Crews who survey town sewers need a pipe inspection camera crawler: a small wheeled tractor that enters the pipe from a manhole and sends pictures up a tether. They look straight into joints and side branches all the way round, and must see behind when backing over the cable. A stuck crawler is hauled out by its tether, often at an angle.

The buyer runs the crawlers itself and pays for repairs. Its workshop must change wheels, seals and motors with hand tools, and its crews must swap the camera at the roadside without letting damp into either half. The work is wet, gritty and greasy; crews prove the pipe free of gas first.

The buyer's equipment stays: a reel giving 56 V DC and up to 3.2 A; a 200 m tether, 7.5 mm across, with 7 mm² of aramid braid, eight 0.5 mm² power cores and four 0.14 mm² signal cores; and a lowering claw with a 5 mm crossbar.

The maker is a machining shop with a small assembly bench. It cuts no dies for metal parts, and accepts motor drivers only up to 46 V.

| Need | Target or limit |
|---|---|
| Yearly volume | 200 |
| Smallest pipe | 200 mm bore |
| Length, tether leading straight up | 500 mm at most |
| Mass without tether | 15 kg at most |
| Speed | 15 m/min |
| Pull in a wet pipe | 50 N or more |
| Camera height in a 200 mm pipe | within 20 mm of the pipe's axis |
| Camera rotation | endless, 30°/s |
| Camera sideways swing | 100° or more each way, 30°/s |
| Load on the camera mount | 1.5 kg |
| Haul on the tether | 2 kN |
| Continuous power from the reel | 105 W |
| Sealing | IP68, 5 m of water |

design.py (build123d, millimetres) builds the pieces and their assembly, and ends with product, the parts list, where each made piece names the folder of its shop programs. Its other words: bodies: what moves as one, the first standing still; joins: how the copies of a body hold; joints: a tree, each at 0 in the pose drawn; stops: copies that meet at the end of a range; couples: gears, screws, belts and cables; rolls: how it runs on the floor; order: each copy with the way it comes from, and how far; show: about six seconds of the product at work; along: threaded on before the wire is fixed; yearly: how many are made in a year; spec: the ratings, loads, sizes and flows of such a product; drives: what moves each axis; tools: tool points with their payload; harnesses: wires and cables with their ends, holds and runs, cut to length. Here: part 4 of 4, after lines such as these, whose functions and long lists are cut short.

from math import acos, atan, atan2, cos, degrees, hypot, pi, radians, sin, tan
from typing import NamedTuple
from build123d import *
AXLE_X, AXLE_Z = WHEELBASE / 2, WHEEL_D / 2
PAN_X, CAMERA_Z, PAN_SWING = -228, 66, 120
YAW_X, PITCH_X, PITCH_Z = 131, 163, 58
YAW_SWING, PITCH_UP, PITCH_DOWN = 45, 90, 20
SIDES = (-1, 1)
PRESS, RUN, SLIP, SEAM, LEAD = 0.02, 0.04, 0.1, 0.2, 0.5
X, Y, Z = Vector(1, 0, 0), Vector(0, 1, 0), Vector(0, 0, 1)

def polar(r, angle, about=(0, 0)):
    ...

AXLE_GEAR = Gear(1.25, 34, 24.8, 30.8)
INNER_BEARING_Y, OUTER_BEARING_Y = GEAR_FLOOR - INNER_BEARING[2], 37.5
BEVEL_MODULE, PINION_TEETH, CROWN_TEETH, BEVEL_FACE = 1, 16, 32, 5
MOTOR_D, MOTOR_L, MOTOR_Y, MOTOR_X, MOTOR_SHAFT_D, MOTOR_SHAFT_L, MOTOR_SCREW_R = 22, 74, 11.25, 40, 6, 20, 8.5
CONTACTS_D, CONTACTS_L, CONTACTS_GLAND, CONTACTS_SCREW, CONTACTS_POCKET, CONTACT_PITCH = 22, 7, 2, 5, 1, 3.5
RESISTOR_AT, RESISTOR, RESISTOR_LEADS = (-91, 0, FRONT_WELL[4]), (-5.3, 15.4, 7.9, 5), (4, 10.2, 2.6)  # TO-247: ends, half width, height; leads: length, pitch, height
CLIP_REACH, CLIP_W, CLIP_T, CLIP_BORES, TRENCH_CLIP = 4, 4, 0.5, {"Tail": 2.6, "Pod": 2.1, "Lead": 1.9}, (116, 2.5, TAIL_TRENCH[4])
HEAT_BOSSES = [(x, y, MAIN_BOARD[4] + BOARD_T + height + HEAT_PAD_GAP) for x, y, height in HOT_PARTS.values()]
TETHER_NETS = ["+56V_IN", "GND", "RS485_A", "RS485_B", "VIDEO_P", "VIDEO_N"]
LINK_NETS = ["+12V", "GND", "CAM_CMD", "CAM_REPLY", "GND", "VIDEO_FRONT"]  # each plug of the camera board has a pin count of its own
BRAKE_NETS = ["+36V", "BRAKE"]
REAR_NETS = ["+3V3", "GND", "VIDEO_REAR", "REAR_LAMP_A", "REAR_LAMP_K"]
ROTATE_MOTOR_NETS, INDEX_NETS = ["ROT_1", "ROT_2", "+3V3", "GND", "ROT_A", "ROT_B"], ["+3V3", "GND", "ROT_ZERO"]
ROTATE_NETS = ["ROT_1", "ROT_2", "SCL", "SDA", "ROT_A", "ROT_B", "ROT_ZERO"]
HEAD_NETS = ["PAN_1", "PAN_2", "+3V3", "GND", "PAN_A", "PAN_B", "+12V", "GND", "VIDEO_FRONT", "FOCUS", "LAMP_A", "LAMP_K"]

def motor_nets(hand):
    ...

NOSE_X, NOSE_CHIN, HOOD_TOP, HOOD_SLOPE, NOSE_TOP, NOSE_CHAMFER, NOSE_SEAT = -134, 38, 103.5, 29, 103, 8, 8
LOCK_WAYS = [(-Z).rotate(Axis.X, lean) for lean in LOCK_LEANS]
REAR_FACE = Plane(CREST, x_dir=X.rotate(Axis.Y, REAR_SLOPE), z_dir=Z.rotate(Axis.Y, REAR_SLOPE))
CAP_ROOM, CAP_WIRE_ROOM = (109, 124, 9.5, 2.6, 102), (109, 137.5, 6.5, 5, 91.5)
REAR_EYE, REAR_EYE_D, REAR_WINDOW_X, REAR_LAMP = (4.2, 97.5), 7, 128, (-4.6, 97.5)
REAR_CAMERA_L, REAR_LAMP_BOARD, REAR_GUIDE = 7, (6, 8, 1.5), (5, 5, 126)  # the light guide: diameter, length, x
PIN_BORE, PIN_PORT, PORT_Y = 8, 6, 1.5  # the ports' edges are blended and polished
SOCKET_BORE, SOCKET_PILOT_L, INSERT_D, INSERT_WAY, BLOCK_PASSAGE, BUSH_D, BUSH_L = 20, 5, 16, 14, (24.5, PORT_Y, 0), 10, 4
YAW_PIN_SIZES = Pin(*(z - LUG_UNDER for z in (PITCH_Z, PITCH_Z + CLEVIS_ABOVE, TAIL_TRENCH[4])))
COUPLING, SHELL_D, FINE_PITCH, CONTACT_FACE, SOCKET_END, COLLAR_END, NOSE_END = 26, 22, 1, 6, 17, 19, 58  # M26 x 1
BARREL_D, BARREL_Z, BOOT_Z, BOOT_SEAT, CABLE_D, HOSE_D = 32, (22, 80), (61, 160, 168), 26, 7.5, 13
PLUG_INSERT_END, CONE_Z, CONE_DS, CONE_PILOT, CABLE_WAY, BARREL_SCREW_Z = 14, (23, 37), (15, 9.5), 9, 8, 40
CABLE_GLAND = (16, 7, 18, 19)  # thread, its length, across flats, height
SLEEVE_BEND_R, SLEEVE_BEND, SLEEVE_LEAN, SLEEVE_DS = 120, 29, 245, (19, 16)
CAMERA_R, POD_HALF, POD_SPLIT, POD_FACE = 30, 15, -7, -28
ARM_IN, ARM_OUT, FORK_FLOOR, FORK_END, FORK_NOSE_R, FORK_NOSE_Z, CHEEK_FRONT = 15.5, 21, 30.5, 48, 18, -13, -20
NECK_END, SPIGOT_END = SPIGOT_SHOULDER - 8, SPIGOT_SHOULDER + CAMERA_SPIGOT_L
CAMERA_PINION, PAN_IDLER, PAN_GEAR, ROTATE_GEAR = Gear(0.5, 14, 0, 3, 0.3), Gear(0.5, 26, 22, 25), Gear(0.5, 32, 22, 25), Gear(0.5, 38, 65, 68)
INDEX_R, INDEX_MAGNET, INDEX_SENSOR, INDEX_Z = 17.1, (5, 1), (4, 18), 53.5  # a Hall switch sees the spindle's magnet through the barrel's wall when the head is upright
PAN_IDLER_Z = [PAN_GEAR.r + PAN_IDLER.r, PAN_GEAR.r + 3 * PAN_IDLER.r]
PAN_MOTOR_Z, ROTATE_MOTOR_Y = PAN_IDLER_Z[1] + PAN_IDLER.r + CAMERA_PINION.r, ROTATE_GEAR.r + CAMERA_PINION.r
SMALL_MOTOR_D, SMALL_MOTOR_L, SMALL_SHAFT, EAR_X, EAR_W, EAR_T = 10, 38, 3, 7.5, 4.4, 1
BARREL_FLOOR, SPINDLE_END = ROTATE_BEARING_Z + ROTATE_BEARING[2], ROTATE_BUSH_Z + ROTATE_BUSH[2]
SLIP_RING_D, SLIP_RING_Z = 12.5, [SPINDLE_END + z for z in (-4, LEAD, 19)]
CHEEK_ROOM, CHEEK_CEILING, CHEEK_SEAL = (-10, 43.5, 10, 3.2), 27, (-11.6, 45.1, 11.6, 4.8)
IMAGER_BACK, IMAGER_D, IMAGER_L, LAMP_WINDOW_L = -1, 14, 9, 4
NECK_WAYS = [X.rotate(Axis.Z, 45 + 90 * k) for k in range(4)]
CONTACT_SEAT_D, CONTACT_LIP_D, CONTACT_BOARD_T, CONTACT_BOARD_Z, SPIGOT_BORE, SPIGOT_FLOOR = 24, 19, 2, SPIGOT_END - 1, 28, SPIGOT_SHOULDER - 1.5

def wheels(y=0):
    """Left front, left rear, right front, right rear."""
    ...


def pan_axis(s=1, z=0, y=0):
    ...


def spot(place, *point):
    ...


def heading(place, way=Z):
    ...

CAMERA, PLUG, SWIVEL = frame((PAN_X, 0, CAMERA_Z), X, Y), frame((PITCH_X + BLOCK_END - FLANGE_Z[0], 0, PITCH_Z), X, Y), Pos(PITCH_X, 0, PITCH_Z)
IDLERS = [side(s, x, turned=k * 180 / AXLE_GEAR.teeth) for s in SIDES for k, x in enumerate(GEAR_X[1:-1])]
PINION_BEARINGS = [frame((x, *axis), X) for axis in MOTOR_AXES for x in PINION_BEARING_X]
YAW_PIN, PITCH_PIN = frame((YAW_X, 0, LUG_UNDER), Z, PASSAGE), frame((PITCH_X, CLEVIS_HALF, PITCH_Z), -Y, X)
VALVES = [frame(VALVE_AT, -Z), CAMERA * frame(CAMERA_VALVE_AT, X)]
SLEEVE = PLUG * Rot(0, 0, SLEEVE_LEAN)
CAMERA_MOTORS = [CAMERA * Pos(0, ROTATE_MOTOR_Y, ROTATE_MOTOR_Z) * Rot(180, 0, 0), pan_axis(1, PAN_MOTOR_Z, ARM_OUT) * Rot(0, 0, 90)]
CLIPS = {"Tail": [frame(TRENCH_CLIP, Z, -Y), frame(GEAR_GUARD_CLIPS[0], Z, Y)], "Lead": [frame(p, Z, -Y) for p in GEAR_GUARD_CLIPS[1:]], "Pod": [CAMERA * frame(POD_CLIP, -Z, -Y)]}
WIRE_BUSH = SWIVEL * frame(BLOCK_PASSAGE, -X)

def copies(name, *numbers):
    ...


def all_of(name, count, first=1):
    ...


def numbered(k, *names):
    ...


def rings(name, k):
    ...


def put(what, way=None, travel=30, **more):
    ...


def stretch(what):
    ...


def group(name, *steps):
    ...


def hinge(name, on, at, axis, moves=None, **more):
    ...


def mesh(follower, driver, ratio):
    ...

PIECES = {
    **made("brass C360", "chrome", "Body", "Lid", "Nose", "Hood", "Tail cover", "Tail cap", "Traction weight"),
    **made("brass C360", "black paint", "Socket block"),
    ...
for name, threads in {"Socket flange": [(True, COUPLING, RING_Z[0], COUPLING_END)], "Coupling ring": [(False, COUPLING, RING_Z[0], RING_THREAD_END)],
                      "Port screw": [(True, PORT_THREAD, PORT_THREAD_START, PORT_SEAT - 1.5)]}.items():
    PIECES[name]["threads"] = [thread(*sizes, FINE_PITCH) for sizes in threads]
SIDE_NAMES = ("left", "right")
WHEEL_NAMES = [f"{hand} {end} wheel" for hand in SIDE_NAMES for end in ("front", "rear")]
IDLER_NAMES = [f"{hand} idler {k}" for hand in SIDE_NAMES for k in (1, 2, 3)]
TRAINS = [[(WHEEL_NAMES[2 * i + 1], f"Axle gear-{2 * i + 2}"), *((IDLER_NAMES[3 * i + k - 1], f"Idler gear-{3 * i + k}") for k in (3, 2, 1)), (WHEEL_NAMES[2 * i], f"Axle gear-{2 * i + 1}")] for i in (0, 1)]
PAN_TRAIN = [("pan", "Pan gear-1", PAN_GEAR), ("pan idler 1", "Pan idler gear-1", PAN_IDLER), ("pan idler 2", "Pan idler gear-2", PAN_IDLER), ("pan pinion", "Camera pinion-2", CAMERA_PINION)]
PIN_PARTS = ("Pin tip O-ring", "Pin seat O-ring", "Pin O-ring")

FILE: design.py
BODIES = {
    "tractor": ["Body-1"],
    **{name: [f"{('Rear', 'Front')[k % 2]} axle-{(k + 1) // 2}", *([] if k % 2 else [f"Bevel gear-{k // 2}"]), *all_of("Disc screw", 3, 3 * k - 2), *all_of("Wheel screw", 4, 4 * k - 3),
              *numbered(k, "Axle key", "Axle gear", "Body bearing inner ring", "Cover bearing inner ring", "Wheel hub", "Hub washer", "Hub screw", "Wheel rim", "Tyre", "Wheel disc")]
       for k, name in enumerate(WHEEL_NAMES, 1)},
    **{name: numbered(k, "Idler gear", "Needle bearing") for k, name in enumerate(IDLER_NAMES, 1)},
    **{f"{hand} pinion": [*numbered(k, "Drive motor shaft", "Bevel pinion", "Pinion spacer"), *all_of("Pinion bearing inner ring", 2, 2 * k - 1)] for k, hand in enumerate(SIDE_NAMES, 1)},
    "clevis": [*numbered(1, "Clevis", "Yaw pin", *PIN_PARTS, "Pin screw", "Clevis cap", "Clevis cap O-ring"), *all_of("Clevis cap screw", 2)],
    "connector": [*numbered(1, "Socket block", "Pitch pin", "Friction spring", "Wire bush", "Socket flange", "Flange O-ring", "Tether socket insert", "Tether plug insert", "Plug nose", "Plug O-ring", "Coupling ring",
                            "Port screw", "Cable gland", "Plug barrel", "Anchor cone", "Anchor potting", "Boot", "Shrink sleeve"), *numbered(2, *PIN_PARTS), *all_of("Flange screw", 4), *all_of("Barrel screw", 2)],
    "fork": [*numbered(1, "Fork", "Spindle", "Spindle O-ring", "Rotation gear", "Rotation clutch ring", "Index magnet", "Circlip", "Slip ring rotor", "Spindle bearing inner ring"), "Camera motor-2", "Fill valve-2",
             *copies("Camera motor screw", 3, 4), *all_of("Spindle screw", 4), *all_of("Cheek screw", 8),
             *(c for k in (1, 2) for c in numbered(k, "Fork cheek", "Cheek O-ring", "Pan seal", "Pan bearing outer ring", "Pan idler pin"))],
    "pod": [*numbered(1, "Pod shell", "Pod front", "Pod O-ring", "Drive trunnion", "Pan clutch ring", "Pan gear", "Pan stop pin", "Wire trunnion", "Lens window", "Imaging module", "Lamp board"), *all_of("Pod screw", 4), "Pod clip-1", "Clip screw-5",
            *(c for k in (1, 2) for c in numbered(k, "Pan bearing inner ring", "Trunnion O-ring", "Lamp window", "Lamp lens", "Lamp board screw"))],
    "rotation pinion": numbered(1, "Camera motor shaft", "Camera pinion"),
    "pan pinion": numbered(2, "Camera motor shaft", "Camera pinion"),
    "pan idler 1": ["Pan idler gear-1"],
    "pan idler 2": ["Pan idler gear-2"],
}
BODIES["left rear wheel"].append("Thrust disc-1")
AXLES = [BODIES[name][0] for name in WHEEL_NAMES]
# Screws and the lens thread are set with medium threadlocker; the camera's lock screws are greased.
PRESSED = [
    *(pair for k, axle in enumerate(AXLES, 1) for pair in (
        (f"Axle seal-{k}", f"Gear cover-{(k + 1) // 2}"), (f"Body bearing inner ring-{k}", axle), (f"Cover bearing inner ring-{k}", axle), (f"Pinion bearing inner ring-{k}", f"Bevel pinion-{(k + 1) // 2}"))),
    *(numbered(k, "Needle bearing", "Idler gear") for k in range(1, 7)),
    *(pair for k, trunnion in enumerate(("Drive trunnion-1", "Wire trunnion-1"), 1) for pair in (
        (f"Guide pin-{k}", "Body-1"), (f"Nose dowel-{k}", "Body-1"), (f"Pan seal-{k}", "Fork-1"), (f"Pan bearing inner ring-{k}", trunnion), (trunnion, "Pod shell-1"), (f"Pan idler pin-{k}", "Fork-1"))),
    *(numbered(1, *pair) for pair in (("Wire bush", "Socket block"), ("Neck dowel", "Camera spigot"), ("Spindle seal", "Camera barrel"), ("Camera guide pin", "Camera spigot"), ("Pan stop pin", "Drive trunnion"),
                                      ("Spindle bearing outer ring", "Camera barrel"), ("Spindle bush", "Bearing carrier"),
                                      ("Pan clutch ring", "Drive trunnion"), ("Pan gear", "Pan clutch ring"), ("Rotation clutch ring", "Spindle"), ("Rotation gear", "Rotation clutch ring")))]
# The tether inserts and the contact board are potted while mated to a gauge, which lines them up with the shell's flat or the guide pin.
BONDED = [
    *(numbered(k, "Tyre", "Wheel rim") for k in range(1, 5)), *((window, "Pod front-1") for window in ("Lens window-1", *all_of("Lamp window", 2), *all_of("Lamp lens", 2))),
    *(numbered(k, "Camera pinion", "Camera motor shaft") for k in (1, 2)), *((part, "Lid-1") for part in all_of("Heat pad", len(HEAT_BOSSES))),
    *((part, "Tail cap-1") for part in numbered(1, "Rear bezel", "Rear window", "Rear camera", "Rear lamp", "Rear lamp window")),
    *(numbered(1, *pair) for pair in (("Contact board", "Camera spigot"), ("Tether socket insert", "Socket flange"), ("Tether plug insert", "Plug nose"),
                                      ("Index magnet", "Spindle"), ("Index sensor", "Camera barrel"), ("Anchor cone", "Anchor potting"),
                                      ("Anchor potting", "Plug nose"), ("Boot", "Plug barrel"), ("Shrink sleeve", "Boot"), ("Slip ring stator", "Bearing carrier"), ("Slip ring rotor", "Spindle")))]


def side_steps(i):
    out, pair, three = Y * SIDES[i], (2 * i + 1, 2 * i + 2), range(3 * i + 1, 3 * i + 4)
    steps = [put(copies("Idler pin", *three), out), put(f"Bevel gear-{i + 1}", Z, 60)]
    for k in pair:
        steps += [group(f"axle {k}", put(AXLES[k - 1]), put(f"Axle key-{k}", heading(wheels()[k - 1], X)), put(f"Axle gear-{k}", -out, 45), put(rings("Body", k), -out), put(rings("Cover", k), out)),
                  put(f"@axle {k}", out, 45)]
    for k in three:
        steps += [group(f"idler {k}", put(f"Idler gear-{k}"), put(f"Needle bearing-{k}", out))]
    return steps


def cover_steps(i):
    out, pair = Y * SIDES[i], (2 * i + 1, 2 * i + 2)
    return [*(put(f"@idler {k}", out) for k in range(3 * i + 1, 3 * i + 4)),
            put(f"Gear cover O-ring-{i + 1}", out, 40), put(f"Gear cover-{i + 1}", out, 40),
            put(all_of("Cover screw", 12, 12 * i + 1), out), put(copies("Axle seal", *pair), out)]


def pinion_group(k):
    return group(f"pinion {k}", put(f"Bevel pinion-{k}"), put(rings("Pinion", 2 * k), -X), put(f"Pinion spacer-{k}", -X), put(rings("Pinion", 2 * k - 1), -X))


def wheel_steps(k):
    out = Y * SIDES[k > 2]
    return [*(put(part, out) for part in numbered(k, "Wheel hub", "Hub washer", "Hub screw")),
            group(f"wheel {k}", put(f"Wheel rim-{k}"), put(f"Tyre-{k}", out), put(f"Wheel disc-{k}", out), put(all_of("Disc screw", 3, 3 * k - 2), out)),
            put(f"@wheel {k}", out), put(all_of("Wheel screw", 4, 4 * k - 3), out)]


def sealed(piece, o_ring, way, travel=30, *more):
    name = piece.lower()
    return [group(name, put(f"{piece}-1"), stretch(o_ring), *more), put(f"@{name}", way, travel)]


ORDER = [
    put("Body-1"), *side_steps(0), put("Thrust disc-1", path=[[0, 6, 0], [0, 0, 60]]), *side_steps(1),
    pinion_group(1), pinion_group(2), group("pinion housing", put("Pinion housing-1"), put("@pinion 1", -X, 35), put("@pinion 2", -X, 35)),
    group("drive unit", put("Motor bracket-1"), *(put(numbered(k, "Drive motor", "Drive motor shaft"), -X, 105) for k in (1, 2)), put(all_of("Motor screw", 4), X),
          put("@pinion housing", X), put(all_of("Housing screw", 4), X, 35)),
    *cover_steps(0), *cover_steps(1), put("@drive unit", path=[[-18.5, 0, 0], [0, 0, 70]]), put(["Saddle screw-1", "Bracket screw-1"], Z, 70),
    put("Gear guard-1", Z), put(all_of("Guard screw", 2), Z), put("Fill valve-1", -Z),
    put(all_of("Guide pin", 2), X, 45), put(all_of("Shoe spring", 2), X, 40), put("Friction shoe-1", X, 40), put("Clevis-1", X, 40),
    *sealed("Yaw pin", numbered(1, *PIN_PARTS), Z, 70), put("Pin screw-1", X, 45), group("block", put("Socket block-1"), put("Friction spring-1", Y)), put("@block", X, 40),
    *sealed("Pitch pin", numbered(2, *PIN_PARTS), -Y, 45), put("Port screw-1", X, 40), put("Wire bush-1", X),
    *sealed("Socket flange", "Flange O-ring-1", X, 30, put("Tether socket insert-1", X)), put(all_of("Flange screw", 4), X),
    group("brake resistor", put("Brake resistor-1")), put("@brake resistor", Z, 60), put("Resistor screw-1", Z, 60),
    group("camera socket", put("Camera socket insert-1"), stretch("Insert O-ring-1")), put("@camera socket", -X), put("Insert screw-1", Z),
    put(all_of("Board post", 2), Z, 70), put(all_of("Board spacer", 4), Z), put("Main board-1", Z), put(all_of("Main board screw", 4), Z),
    put([*all_of("Tail clip", 2), *all_of("Lead clip", 2)], Z), put(all_of("Clip screw", 4), Z), put("Camera board-1", Z), put(all_of("Camera board screw", 2), Z),
    *sealed("Clevis cap", "Clevis cap O-ring-1", -Y), put(all_of("Clevis cap screw", 2), -Y),
    *sealed("Hood", "Hood O-ring-1", Z), put(all_of("Nose dowel", 2), -X), put("Nose-1", -X), put(all_of("Nose screw", 4), -X), *sealed("Tail cover", "Tail cover O-ring-1", Z),
    group("tail cap", put("Tail cap-1"), put("Rear lamp-1", path=[[-9, 0, 0], [0, 0, -25]]), put("Rear camera-1", X), put(["Rear window-1", "Rear lamp window-1"], X), put("Rear bezel-1", REAR_FACE.z_dir), put("Tail cap O-ring-1", -Z)),
    put("@tail cap", Z), put(all_of("Tail cap screw", 2), Z), *sealed("Lid", "Lid O-ring-1", Z, 30, *(put(part, -Z) for part in all_of("Heat pad", len(HEAT_BOSSES)))), put(all_of("Lid screw", 6), Z),
    group("pod front", put("Pod front-1"), put("Lamp board-1", X), put(all_of("Lamp board screw", 2), X), put(all_of("Lamp lens", 2), -X), put(["Lens window-1", *all_of("Lamp window", 2)], -X),
          put("Imaging module-1", X)),
    group("pod", put("Pod shell-1"), put("Pod clip-1", -X, 40), put("Clip screw-5", -X, 40), put("Pod O-ring-1", -X), put("@pod front", -X), put(all_of("Pod screw", 4), X, 45)),
    group("drive trunnion", put("Drive trunnion-1"), put("Pan clutch ring-1", Z), put("Pan gear-1", Z), put("Pan stop pin-1", Z), put(rings("Pan", 1), -Z), stretch("Trunnion O-ring-1")),
    group("wire trunnion", put("Wire trunnion-1"), put(rings("Pan", 2), Z), stretch("Trunnion O-ring-2")),
    group("spindle", put("Spindle-1"), put("Index magnet-1", X), stretch("Spindle O-ring-1")),
    *(group(name, put(numbered(k, "Camera motor", "Camera motor shaft")), put(f"Camera pinion-{k}", way)) for k, name, way in ((1, "rotation motor", -X), (2, "pan motor", Z))),
    group("head", put("Fork-1"), put(all_of("Pan idler pin", 2), Z), put("Pan seal-1", Z), put("Pan seal-2", -Z), put("@pod", -X, 65), put("@drive trunnion", Z), put("@wire trunnion", -Z),
          put("@pan motor", Z, 40), put(copies("Camera motor screw", 3, 4), Z), put("Pan idler gear-1", Z), put("Pan idler gear-2", Z), put("@spindle", X), put(all_of("Spindle screw", 4), X)),
    group("spigot", put("Camera spigot-1"), stretch(["Neck O-ring-1", "Spigot O-ring-1"]), put("Camera guide pin-1", X), put("Neck dowel-1", -Z), put("Contact board-1", -X)),
    group("carrier", put("Bearing carrier-1"), put("Spindle bush-1", -X)),
    group("camera", put("Camera barrel-1"), put(rings("Spindle", 1), X, 55), put("Spindle seal-1", -X), put("Slide ring-1", -X), put("@head", -X, 45),
          put("Rotation clutch ring-1", X, 55), put("Rotation gear-1", X, 55), stretch("Circlip-1"), put("Index sensor-1", X, 60), put("@carrier", X, 55), put(all_of("Carrier screw", 4), X, 55),
          put("@rotation motor", X, 55), put(copies("Camera motor screw", 1, 2), X, 55),
          put(numbered(1, "Slip ring stator", "Slip ring rotor"), X, 55),
          *(step for k, way in ((1, Z), (2, -Z)) for step in (put(f"Cheek O-ring-{k}", way), put(f"Fork cheek-{k}", way), put(all_of("Cheek screw", 4, 4 * k - 3), way))),
          put("@spigot", X), *(put(f"Neck screw-{k}", heading(CAMERA, way)) for k, way in enumerate(NECK_WAYS, 1)), put("Fill valve-2", Y)),
    put("Hook plate-1", Z, 60), put(all_of("Hook plate screw", 2), Z),
    *(step for k, s in enumerate(SIDES, 1) for step in (put(f"Side strap-{k}", Y * s), put(all_of("Leg screw", 2, 2 * k - 1), Y * s))),
    put("Traction weight-1", -Z), *(put(all_of("Weight screw", 2, 2 * k - 1), Y * s) for k, s in enumerate(SIDES, 1)),
    *(step for k in range(1, 5) for step in wheel_steps(k)),

    put("@camera", -X, 45), *(put(f"Camera lock screw-{k}", way, 15) for k, way in enumerate(LOCK_WAYS, 1)),
    group("anchor", put("Anchor cone-1"), put("Anchor potting-1", in_place="poured")), group("plug nose", put("Plug nose-1"), put("@anchor", -X, 45)),
    # Sleeve, boot, barrel, ring, gland, nose and cone are threaded on the tether before it is soldered; the tether is listed after them
    group("tether plug", put("Tether plug insert-1"), put("@plug nose", X), put("Cable gland-1", X), stretch("Plug O-ring-1"), put("Coupling ring-1", X, 75), put("Plug barrel-1", X, 60),
          *(put(f"Barrel screw-{k}", Z * s) for k, s in enumerate(SIDES, 1)), put("Boot-1", X), put("Shrink sleeve-1", X)),
    put("@tether plug", X),
]


def socket(board, ref, **more):
    return {"board": f"{board} board-1", "ref": ref, **more}


def wire_end(on, by, at, out, row=Y, pitch=1.2, **more):
    return {"on": on, "by": by, "at": list(at), "out": list(out), "row": list(row), "pitch": pitch, **more}


def motor_socket(k):
    place = CAMERA_MOTORS[k - 1]
    return {"on": f"Camera motor-{k}", "by": "JST SH 6", "at": spot(place, 0, 0, -SMALL_MOTOR_L), "out": heading(place, -Z), "row": heading(place, X)}


def wires(nets, start, end, power, signal, first=1):
    """One PTFE wire for each net, pin for pin; at the start they begin with pin first."""
    return [[net, f"{start}.{first + k}", f"{end}.{k + 1}", f"AWG{power if amps > 0.5 else signal} PTFE {colour}", amps]
            for k, net in enumerate(nets) for colour, amps in [NETS[net[2:] if net[:2] in ("L_", "R_") else net]]]


def harness(name, after, ends, runs, loom, **holds):
    return {"name": name, "after": after, "ends": ends, "holds": holds, "runs": runs, "wires": loom}


def clip(name, k=1):
    place = CLIPS[name][k - 1]
    return {"by": f"{name} clip-{k}", "at": spot(place, CLIP_REACH, 0, CLIP_BORES[name] / 2 + CLIP_T), "along": heading(place, Y)}


def in_camera(*point):
    return spot(CAMERA, *point)


def cups(z, *circles):
    """The solder cups of a tether insert, on circles of (radius, count)."""
    return {str(k): spot(PLUG, *p, z) for k, p in enumerate((polar(r, 360 * i / count) for r, count in circles for i in range(count)), 1)}


# Rails: 56 V 3.2 A from the reel's fused supply, by the tether (200 m, four cores of 0.5 mm2 a pole, 3.6 ohm), the swivel wires and fuse F1: 91 W at rated torque are 1.85 A at 49 V, 135 W at peak 3 A at 45 V.
# From it 36 V 5 A for the wheel motors by U10, and apart from that 12 V 1 A by U1; 3.3 V from U2, and from U3 of the camera board.
# Wheel motors, 1.1 A each and 1.7 A peak, with their Hall sensors and thermistors: drivers U4 and U5 (2.5 A) and controller U3, by the motor leads.
# Hauled backward, the tyres can feed in 1.2 A at most: from 38.6 V chopper U12 and Q1 put it through the brake resistor, by its leads, which holds the 36 V rail at 40 V; it needs no supply from the reel.
# Rotation and pan motors, 0.1 A each, their encoders and the index sensor: bridge U2 (1 A) and controller U1 of the camera board, by the camera socket; the pan motor also by the slip ring.
# Front lamps, 0.4 A at 5.8 V (0.22 A of the 12 V), 350 lm at the dies and 220 lm out, and imaging module, 0.06 A: LED driver U4 and the focus line of the camera board, and video switch U9, by the slip ring.
# The camera's pressure sensor, U1 of the contact board: controller U1 of the camera board, by the camera socket.
# Rear camera, and rear lamp, 0.33 A: U9 and LED driver U13, by the rear camera lead; the reel's receiver floats.
# The stop button is on the reel and cuts the 56 V; without commands on the RS-485 pair the watchdog puts the drivers to sleep. The wheel motors brake electrically; there is no holding brake.
NETS = {"+36V": ("red", 1.2), "BRAKE": ("grey", 1.2), "+12V": ("red", 0.5), "+3V3": ("orange", 0.06), "GND": ("black", 0.5), "LAMP_A": ("red", 0.4), "LAMP_K": ("grey", 0.4),
        "REAR_LAMP_A": ("red", 0.33), "REAR_LAMP_K": ("grey", 0.33), "SCL": ("yellow", 0.01), "SDA": ("grey", 0.01),
        "U": ("brown", 1.1), "V": ("violet", 1.1), "W": ("grey", 1.1), "H3": ("yellow", 0.01), **dict.fromkeys(("NTC", "FOCUS", "ROT_ZERO"), ("green", 0.01)),
        **dict.fromkeys(("ROT_1", "PAN_1"), ("brown", 0.1)), **dict.fromkeys(("ROT_2", "PAN_2"), ("violet", 0.1)),
        **dict.fromkeys(("VIDEO_FRONT", "VIDEO_REAR"), ("yellow", 0.02)),
        **dict.fromkeys(("CAM_CMD", "ROT_A", "PAN_A", "H1"), ("blue", 0.02)), **dict.fromkeys(("CAM_REPLY", "ROT_B", "PAN_B", "H2"), ("white", 0.02))}
TETHER_CORES = [("red", 2), ("black", 2), ("blue", 0.02), ("white", 0.02), ("yellow", 0.02), ("brown", 0.02)]
# The tether: a screened star quad of 0.14 mm2 (2.4 across), eight power cores of 0.5 mm2 round it (5.0), the aramid braid (5.8) and 0.85 of PUR.
TETHER_LAY = [(net, colour, amps / count) for net, (colour, amps) in zip(TETHER_NETS, TETHER_CORES) for count in [4 if amps > 1 else 1] for _ in range(count)]
# One loose turn round the pitch axis, under the clevis cap, winds and unwinds as the connector folds.
CHEEK_COIL = [[PITCH_X + x, y, PITCH_Z - z] for r, angle, y in ((2.8, 200, -10), (4.8, 260, -13), (5.1, 320, -15), (5.1, 20, -15), (5.3, 80, -13.7), (6, 135, -12.3)) for x, z in [polar(r, angle)]]
CAP_COIL = [[111, 5, 90], [111, 3, 99], [111, -4, 99], [112, -7, 93], [113, -4, 89]]
SLEEVE_MOUTH = SLEEVE * Pos(SLEEVE_BEND_R, 0, BOOT_Z[2]) * Rot(0, SLEEVE_BEND - 2, 0) * Pos(-SLEEVE_BEND_R, 0, 0)
HOSE_WAY = [[462, -22, 26], [477, -55, 14], *([*p, HOSE_D / 2] for p in ((479, -95), (466, -143), (442, -183), (405, -219), (357, -246), (301, -266), (234, -279), (154, -289), (60, -298), (-49, -311), (-131, -325)))]
SOCKET_CUPS = SPIGOT_END + CONTACTS_L
POD_PLUG = in_camera(0, -(ARM_OUT + CHEEK_CEILING) / 2, 22)  # under the lower cheek
HEAD_ROW, ROTATE_ROW = -3, 4  # the two groups of cups on the camera socket
HARNESSES = [  # all but the tether
    *(harness(f"{hand.capitalize()} motor leads", "Main board screw-4",
              {"motor": wire_end(f"Drive motor-{k}", "lead", (MOTOR_X - MOTOR_L, s * MOTOR_Y, AXLE_Z), -X, Z), "board": socket("Main", f"J{k + 1}", keyed=f"label {hand}")},
              [["motor", 75, [-45, s * 14, 62], [-55, s * 13, 74], [-54, s * 13, 92], [-45, s * 14, 98], "board"]], wires(motor_nets(hand[0].upper()), "motor", "board", 24, 28))
      for k, hand, s in zip((1, 2), SIDE_NAMES, SIDES)),
    harness("Board link", "Camera board screw-2", {"main": socket("Main", "J4"), "camera": socket("Camera", "J1", keyed="label link")},
            [["main", 62, [-40, 0, 96], [-52, 0, 90], [-64, 2, 87], "camera"]], wires(LINK_NETS, "main", "camera", 28, 28)),
    harness("Brake leads", "Camera board screw-2",
            {"resistor": wire_end("Brake resistor-1", "solder", spot(Pos(RESISTOR_AT), RESISTOR[1] + RESISTOR_LEADS[0] - 1, 0, RESISTOR_LEADS[2] + 0.4), Z, pitch=RESISTOR_LEADS[1], after="Brake resistor-1"),
             "board": socket("Main", "J6")},
            [["resistor", 65, [-70, 0, 70], [-69.5, -2, 82], [-63, -3, 86], [-52, -3, 90], "board"]], wires(BRAKE_NETS, "resistor", "board", 26, 26)),
    *(harness(f"{name} socket wires", "Camera board screw-2",
              {"cups": wire_end("Camera socket insert-1", "solder", in_camera(0, row, SOCKET_CUPS), X, after="Camera socket insert-1"), "board": socket("Camera", ref, keyed=f"label {name.lower()}")},
              [["cups", 51, [-84, y / 2, CAMERA_Z + row], [-72, y, 78], "board"]], wires(nets, "cups", "board", 30, 30))
      for name, row, ref, y, nets in (("Head", HEAD_ROW, "J2", -8, HEAD_NETS), ("Rotation", ROTATE_ROW, "J3", 9, ROTATE_NETS))),
    harness("Swivel wires", "Main board screw-4",  # loose fine-stranded wires, data and video as twisted pairs, drawn in by a cord before the socket flange closes; listed where they are plugged
            {"cups": wire_end("Tether socket insert-1", "solder", PLUG.position, -X, pins=cups(0, (3.5, 6)), after="Tether socket insert-1"), "board": socket("Main", "J1", fitted_in_place=True)},
            [["cups", 22, "bush", 139, [PITCH_X + 8, PORT_Y, PITCH_Z], [PITCH_X, -4, PITCH_Z - 1], *CHEEK_COIL, *(spot(YAW_PIN, r, 0, YAW_PIN_SIZES.port) for r in (24, 10)), [YAW_X, 0, 66], [YAW_X, 0, 80], [125, 0, 87],
              "trench", 46, "guard", 45, [57, -2, 85], [44, -3, 97], "board"]],
            [[net, f"cups.{k}", f"board.{k}", f"AWG{24 if amps > 1 else 28} PTFE flex {colour}", amps] for k, (net, (colour, amps)) in enumerate(zip(TETHER_NETS, TETHER_CORES), 1)],
            bush={"by": "Wire bush-1", "at": spot(WIRE_BUSH, 0, 0, BUSH_L / 2), "along": list(X)}, trench=clip("Tail"), guard=clip("Tail", 2)),
    harness("Rear camera lead", "Main board screw-4",  # laid and clipped in the open bay, with the tail cap held beside it; its slack coils in the cap
            {"board": socket("Main", "J5"), "camera": wire_end("Rear camera-1", "lead", (REAR_WINDOW_X - SEAM - REAR_CAMERA_L, *REAR_EYE), -X),
             "lamp": wire_end("Rear lamp-1", "solder", (CAP_ROOM[1] - SLIP - REAR_LAMP_BOARD[2], *REAR_LAMP), -X, pitch=2.54, after="Rear lamp-1")},
            [["board", 38, [48, 8, 94], [58, 4, 85], "front", 24, "rear", 62, [106, 4, 83], *CAP_COIL, "split"], ["split", 16, "camera"], ["split", 16, "lamp"]],
            wires(REAR_NETS[:3], "board", "camera", 32, 32) + wires(REAR_NETS[3:], "board", "lamp", 32, 32, 4),
            front=clip("Lead"), rear=clip("Lead", 2), split={"at": [113, -1, 94], "along": [0, 0, 1]}),
    harness("Slip ring leads", "Slip ring stator-1",  # these and the next are plugged into the contact board before the spigot goes in
            {"ring": wire_end("Slip ring stator-1", "lead", in_camera(0, 0, SLIP_RING_Z[2]), X, pitch=0.8), "board": socket("Contact", "J1")},
            [["ring", 70, in_camera(5, -2, 110), in_camera(10, -4, 104), in_camera(6, -9, 97), in_camera(-2, -11, 99), in_camera(-3, -9, 105), in_camera(0, -4, 109), "board"]],
            wires(HEAD_NETS, "ring", "board", 32, 32)),
    harness("Rotation motor leads", "Slip ring stator-1",
            {"motor": motor_socket(1), "index": wire_end("Index sensor-1", "lead", in_camera(0, -INDEX_R, INDEX_Z + INDEX_SENSOR[1]), X, pitch=0.8), "board": socket("Contact", "J2")},
            [["motor", 48, in_camera(-6, 10, 113), in_camera(-10, 7, 106), in_camera(-11, 6, 92), in_camera(-12, 1, 87), "split"],
             ["index", 38, in_camera(-4, -15, 81), in_camera(-10, -6, 88), "split"], ["split", 26, in_camera(-8, 1, 105), in_camera(-2, 3, 109), "board"]],
            [*wires(ROTATE_MOTOR_NETS, "board", "motor", 32, 32), *wires(INDEX_NETS, "board", "index", 32, 32, len(ROTATE_MOTOR_NETS) + 1)],
            split={"at": in_camera(-10.5, -1, 95), "along": list(X)}),
    harness("Head leads", "Slip ring rotor-1",
            {"ring": wire_end("Slip ring rotor-1", "lead", in_camera(0, 0, SLIP_RING_Z[0]), -X, pins={str(k + 1): in_camera(*polar(1.6, 360 * k / len(HEAD_NETS)), SLIP_RING_Z[0]) for k in range(len(HEAD_NETS))}),
             "motor": {**motor_socket(2), "fitted_in_place": True},
             "pod": {"on": "Fork-1", "by": "PicoBlade 6", "at": POD_PLUG, "out": list(X), "row": list(Y), "mates": "Pod wires.head", "fitted_in_place": True}},
            [["ring", 38, "split"], ["split", 36, in_camera(7.4, -13, 40), in_camera(7.6, -21, PAN_MOTOR_Z), in_camera(4, -25, PAN_MOTOR_Z), "motor"],
             ["split", 40, in_camera(-7.4, -13, 41), in_camera(-7.4, -21, 37), in_camera(-3, -23.7, 32), "pod"]],
            wires(HEAD_NETS[:6], "ring", "motor", 32, 32) + wires(HEAD_NETS[6:], "ring", "pod", 32, 32, 7), split={"at": in_camera(0, -5, 45.5), "along": list(-Z)}),
    harness("Pod wires", "Clip screw-5",
            {"head": {"on": "Fork-1", "by": "PicoBlade 6", "at": POD_PLUG, "out": list(-X), "row": list(Y), "mates": "Head leads.pod", "fitted_in_place": True, "after": "Slip ring rotor-1"},
             "imager": wire_end("Imaging module-1", "solder", in_camera(0, 0, IMAGER_BACK), X), "lamps": socket("Lamp", "J1")},
            [["head", 65, in_camera(0, -25, 8), in_camera(0, -20, 0.3), in_camera(0, -9, 0.6), in_camera(-3, -4, 4), in_camera(-7, -4, 12), "clip"],
             *({"via": ["clip", length, *(in_camera(wide * x, 5 * y, 15.5 - drop * k) for k in range(9) for x, y in [polar(1, 45 * k)]), end], "dressed": True}  # service loops
               for end, length, wide, drop in (("imager", 60, 8.5, 0.9), ("lamps", 66, 8.5, 1.3)))],
            wires(HEAD_NETS[6:10], "head", "imager", 32, 32) + wires(HEAD_NETS[10:], "head", "lamps", 32, 32, 5), clip=clip("Pod")),
    {"name": "Tether", "after": "Shrink sleeve-1",
     "ends": {"cups": wire_end("Tether plug insert-1", "solder", spot(PLUG, 0, 0, PLUG_INSERT_END), X, pins=cups(PLUG_INSERT_END, (4.5, 8), (1.8, 4)), after="Tether plug insert-1"),
              "reel": {"by": "open", "body": "clevis", "at": [-274, -410, HOSE_D / 2], "out": [0.25, 1, 0]}},
     "holds": {"anchor": {"by": "Anchor cone-1", "at": spot(PLUG, 0, 0, sum(CONE_Z) / 2), "along": list(X)},
               "gland": {"by": "Cable gland-1", "at": spot(PLUG, 0, 0, NOSE_END + CABLE_GLAND[3] / 2), "along": list(X)},
               "boot": {"by": "Boot-1", "at": spot(PLUG, 0, 0, BOOT_Z[2] - 3), "along": list(X)},
               "sleeve": {"by": "Shrink sleeve-1", "at": spot(SLEEVE_MOUTH, 0, 0, 0), "along": heading(SLEEVE_MOUTH)},
               "hose end": {"at": [-206, -346, HOSE_D / 2], "along": [-1, -0.35, 0]}, "wrap end": {"at": [-255, -374, HOSE_D / 2], "along": [-1, -1, 0]}},
     "runs": [["cups", 15, "anchor", 37.5, "gland", 97.5, "boot"], {"via": ["boot", 60, "sleeve", 901, *HOSE_WAY, "hose end"], "cover": f"yellow sleeve {HOSE_D - 1}"},  # a clear hose, yellow from the cable in it
              {"via": ["hose end", 57, "wrap end"], "cover": "conduit 10"}, ["wrap end", 41, "reel"]],
     "cables": [{"kind": "8x0.5+4x0.14 PTFE screened robot cable, power cores round a star quad whose screen is earthed at the reel, with aramid braid, yellow", "d": CABLE_D, "from": "cups", "to": "reel",
                 "cores": [[net, str(k), str(k), f"{colour} {0.5 if amps > 0.1 else 0.14} mm2", amps] for k, (net, colour, amps) in enumerate(TETHER_LAY, 1)]}]},
]

product = {
    "name": "Sewer inspection crawler with pan-and-rotate camera",
    "yearly": 200,
    "pieces": PIECES,
    "bodies": BODIES,
    "joins": [*([*pair, "press"] for pair in PRESSED), *([*pair, "glue"] for pair in BONDED)],
    "joints": [
        *(hinge(name, "tractor", place.position, -Y) for name, place in zip(WHEEL_NAMES, wheels(OUTER_BEARING_Y))),
        *(hinge(name, "tractor", spot(place, 0, 0, AXLE_GEAR.end), -Y) for name, place in zip(IDLER_NAMES, IDLERS)),
        *(hinge(f"{hand} pinion", "tractor", place.position, X) for hand, place in zip(SIDE_NAMES, PINION_BEARINGS[1::2])),
        hinge("rotation", "tractor", spot(CAMERA, 0, 0, BARREL_FLOOR), X, "fork"),
        hinge("rotation pinion", "tractor", CAMERA_MOTORS[0].position, X),
        hinge("pan", "fork", CAMERA.position, Z, "pod", range=[-PAN_SWING, PAN_SWING]),
        *(hinge(name, "fork", pan_axis(1, z, ARM_OUT).position, Z) for (name, *_), z in zip(PAN_TRAIN[1:], [*PAN_IDLER_Z, PAN_MOTOR_Z])),
        hinge("connector yaw", "tractor", (YAW_X, 0, PITCH_Z), Z, "clevis", range=[-YAW_SWING, YAW_SWING], holds_by=["Friction shoe-1", "Clevis-1"]),
        hinge("connector pitch", "clevis", SWIVEL.position, -Y, "connector", range=[-PITCH_DOWN, PITCH_UP], holds_by=["Friction spring-1", "Clevis-1"], lifted=True),  # it dips fully only over an edge or in a manhole
    ],
    "stops": [*({"joint": "connector pitch", "at": at, "between": ["Socket block-1", "Clevis-1"]} for at in (-PITCH_DOWN, PITCH_UP)),
              *({"joint": "connector yaw", "at": s * YAW_SWING, "between": ["Clevis-1", "Body-1"]} for s in SIDES)],
    "couples": [
        *(mesh(follower, driver, -1) for train in TRAINS for driver, follower in zip(train, train[1:])),
        *(mesh((f"{hand} pinion", f"Bevel pinion-{k}"), (f"{hand} rear wheel", f"Bevel gear-{k}"), s * CROWN_TEETH / PINION_TEETH) for k, hand, s in zip((1, 2), SIDE_NAMES, SIDES)),
        mesh(("rotation pinion", "Camera pinion-1"), ("rotation", "Rotation gear-1"), -ROTATE_GEAR.teeth / CAMERA_PINION.teeth),
        *(mesh(follower, driver, -driver[2].teeth / follower[2].teeth) for driver, follower in zip(PAN_TRAIN, PAN_TRAIN[1:])),
    ],
    "drives": [
        *({"joint": f"{hand} rear wheel", "by": numbered(k, "Drive motor", "Drive motor shaft"), "rated": 3.6, "peak": 5.4, "speed": 266} for k, hand in enumerate(SIDE_NAMES, 1)),
        {"joint": "rotation", "by": numbered(1, "Camera motor", "Camera motor shaft"), "rated": 0.5, "peak": 0.58, "speed": 30},
        {"joint": "pan", "by": numbered(2, "Camera motor", "Camera motor shaft"), "rated": 0.2, "peak": 0.5, "speed": 30},
    ],
    "tools": [{"on": "Pod front-1", "at": spot(CAMERA, 0, 0, POD_FACE), "payload_kg": 0}, {"on": "Nose-1", "at": [NOSE_X, 0, CAMERA_Z], "payload_kg": 1.5}],
    "rolls": {"along": [-1, 0, 0], "wheels": [[name, f"Tyre-{k}"] for k, name in enumerate(WHEEL_NAMES, 1)]},
    "harnesses": HARNESSES,
    "order": ORDER,
    "show": [
        {"light": True, "seconds": 0.3},
        {"move": {"roll": 250, "connector yaw": -12}, "seconds": 1.3},
        {"move": {"pan": 90}, "seconds": 0.8},
        {"move": {"rotation": 360}, "seconds": 1.8, "steady": True},
        {"move": {"pan": -60, "connector pitch": 50}, "seconds": 1},
        {"move": {"roll": 0, "pan": 0, "connector pitch": 0, "connector yaw": 0}, "seconds": 1.3},
    ],
    "spec": {"grams": 12300, "volts": 56, "watts": 105, "ip": 68,
             "flows": [{"of": "air", "bar": 1, "in": spot(valve, 0, 0, -8), "out": out, "bore": 1}  # the two dry fills: to the main bay, and to the camera's pod and contact board
                       for valve, out in ((VALVES[0], [0, 0, 75]), (VALVES[1], in_camera(10, 0, 10)), (VALVES[1], in_camera(0, -9, SPIGOT_FLOOR)))],
             "loads": [{"in": "Body-1", "bar": 1}, {"on": "Plug nose-1", "newtons": 2000, "way": list(X), "at": spot(PLUG, 0, 0, CONE_Z[1])}]},  # the reel hauls it out by the tether
}
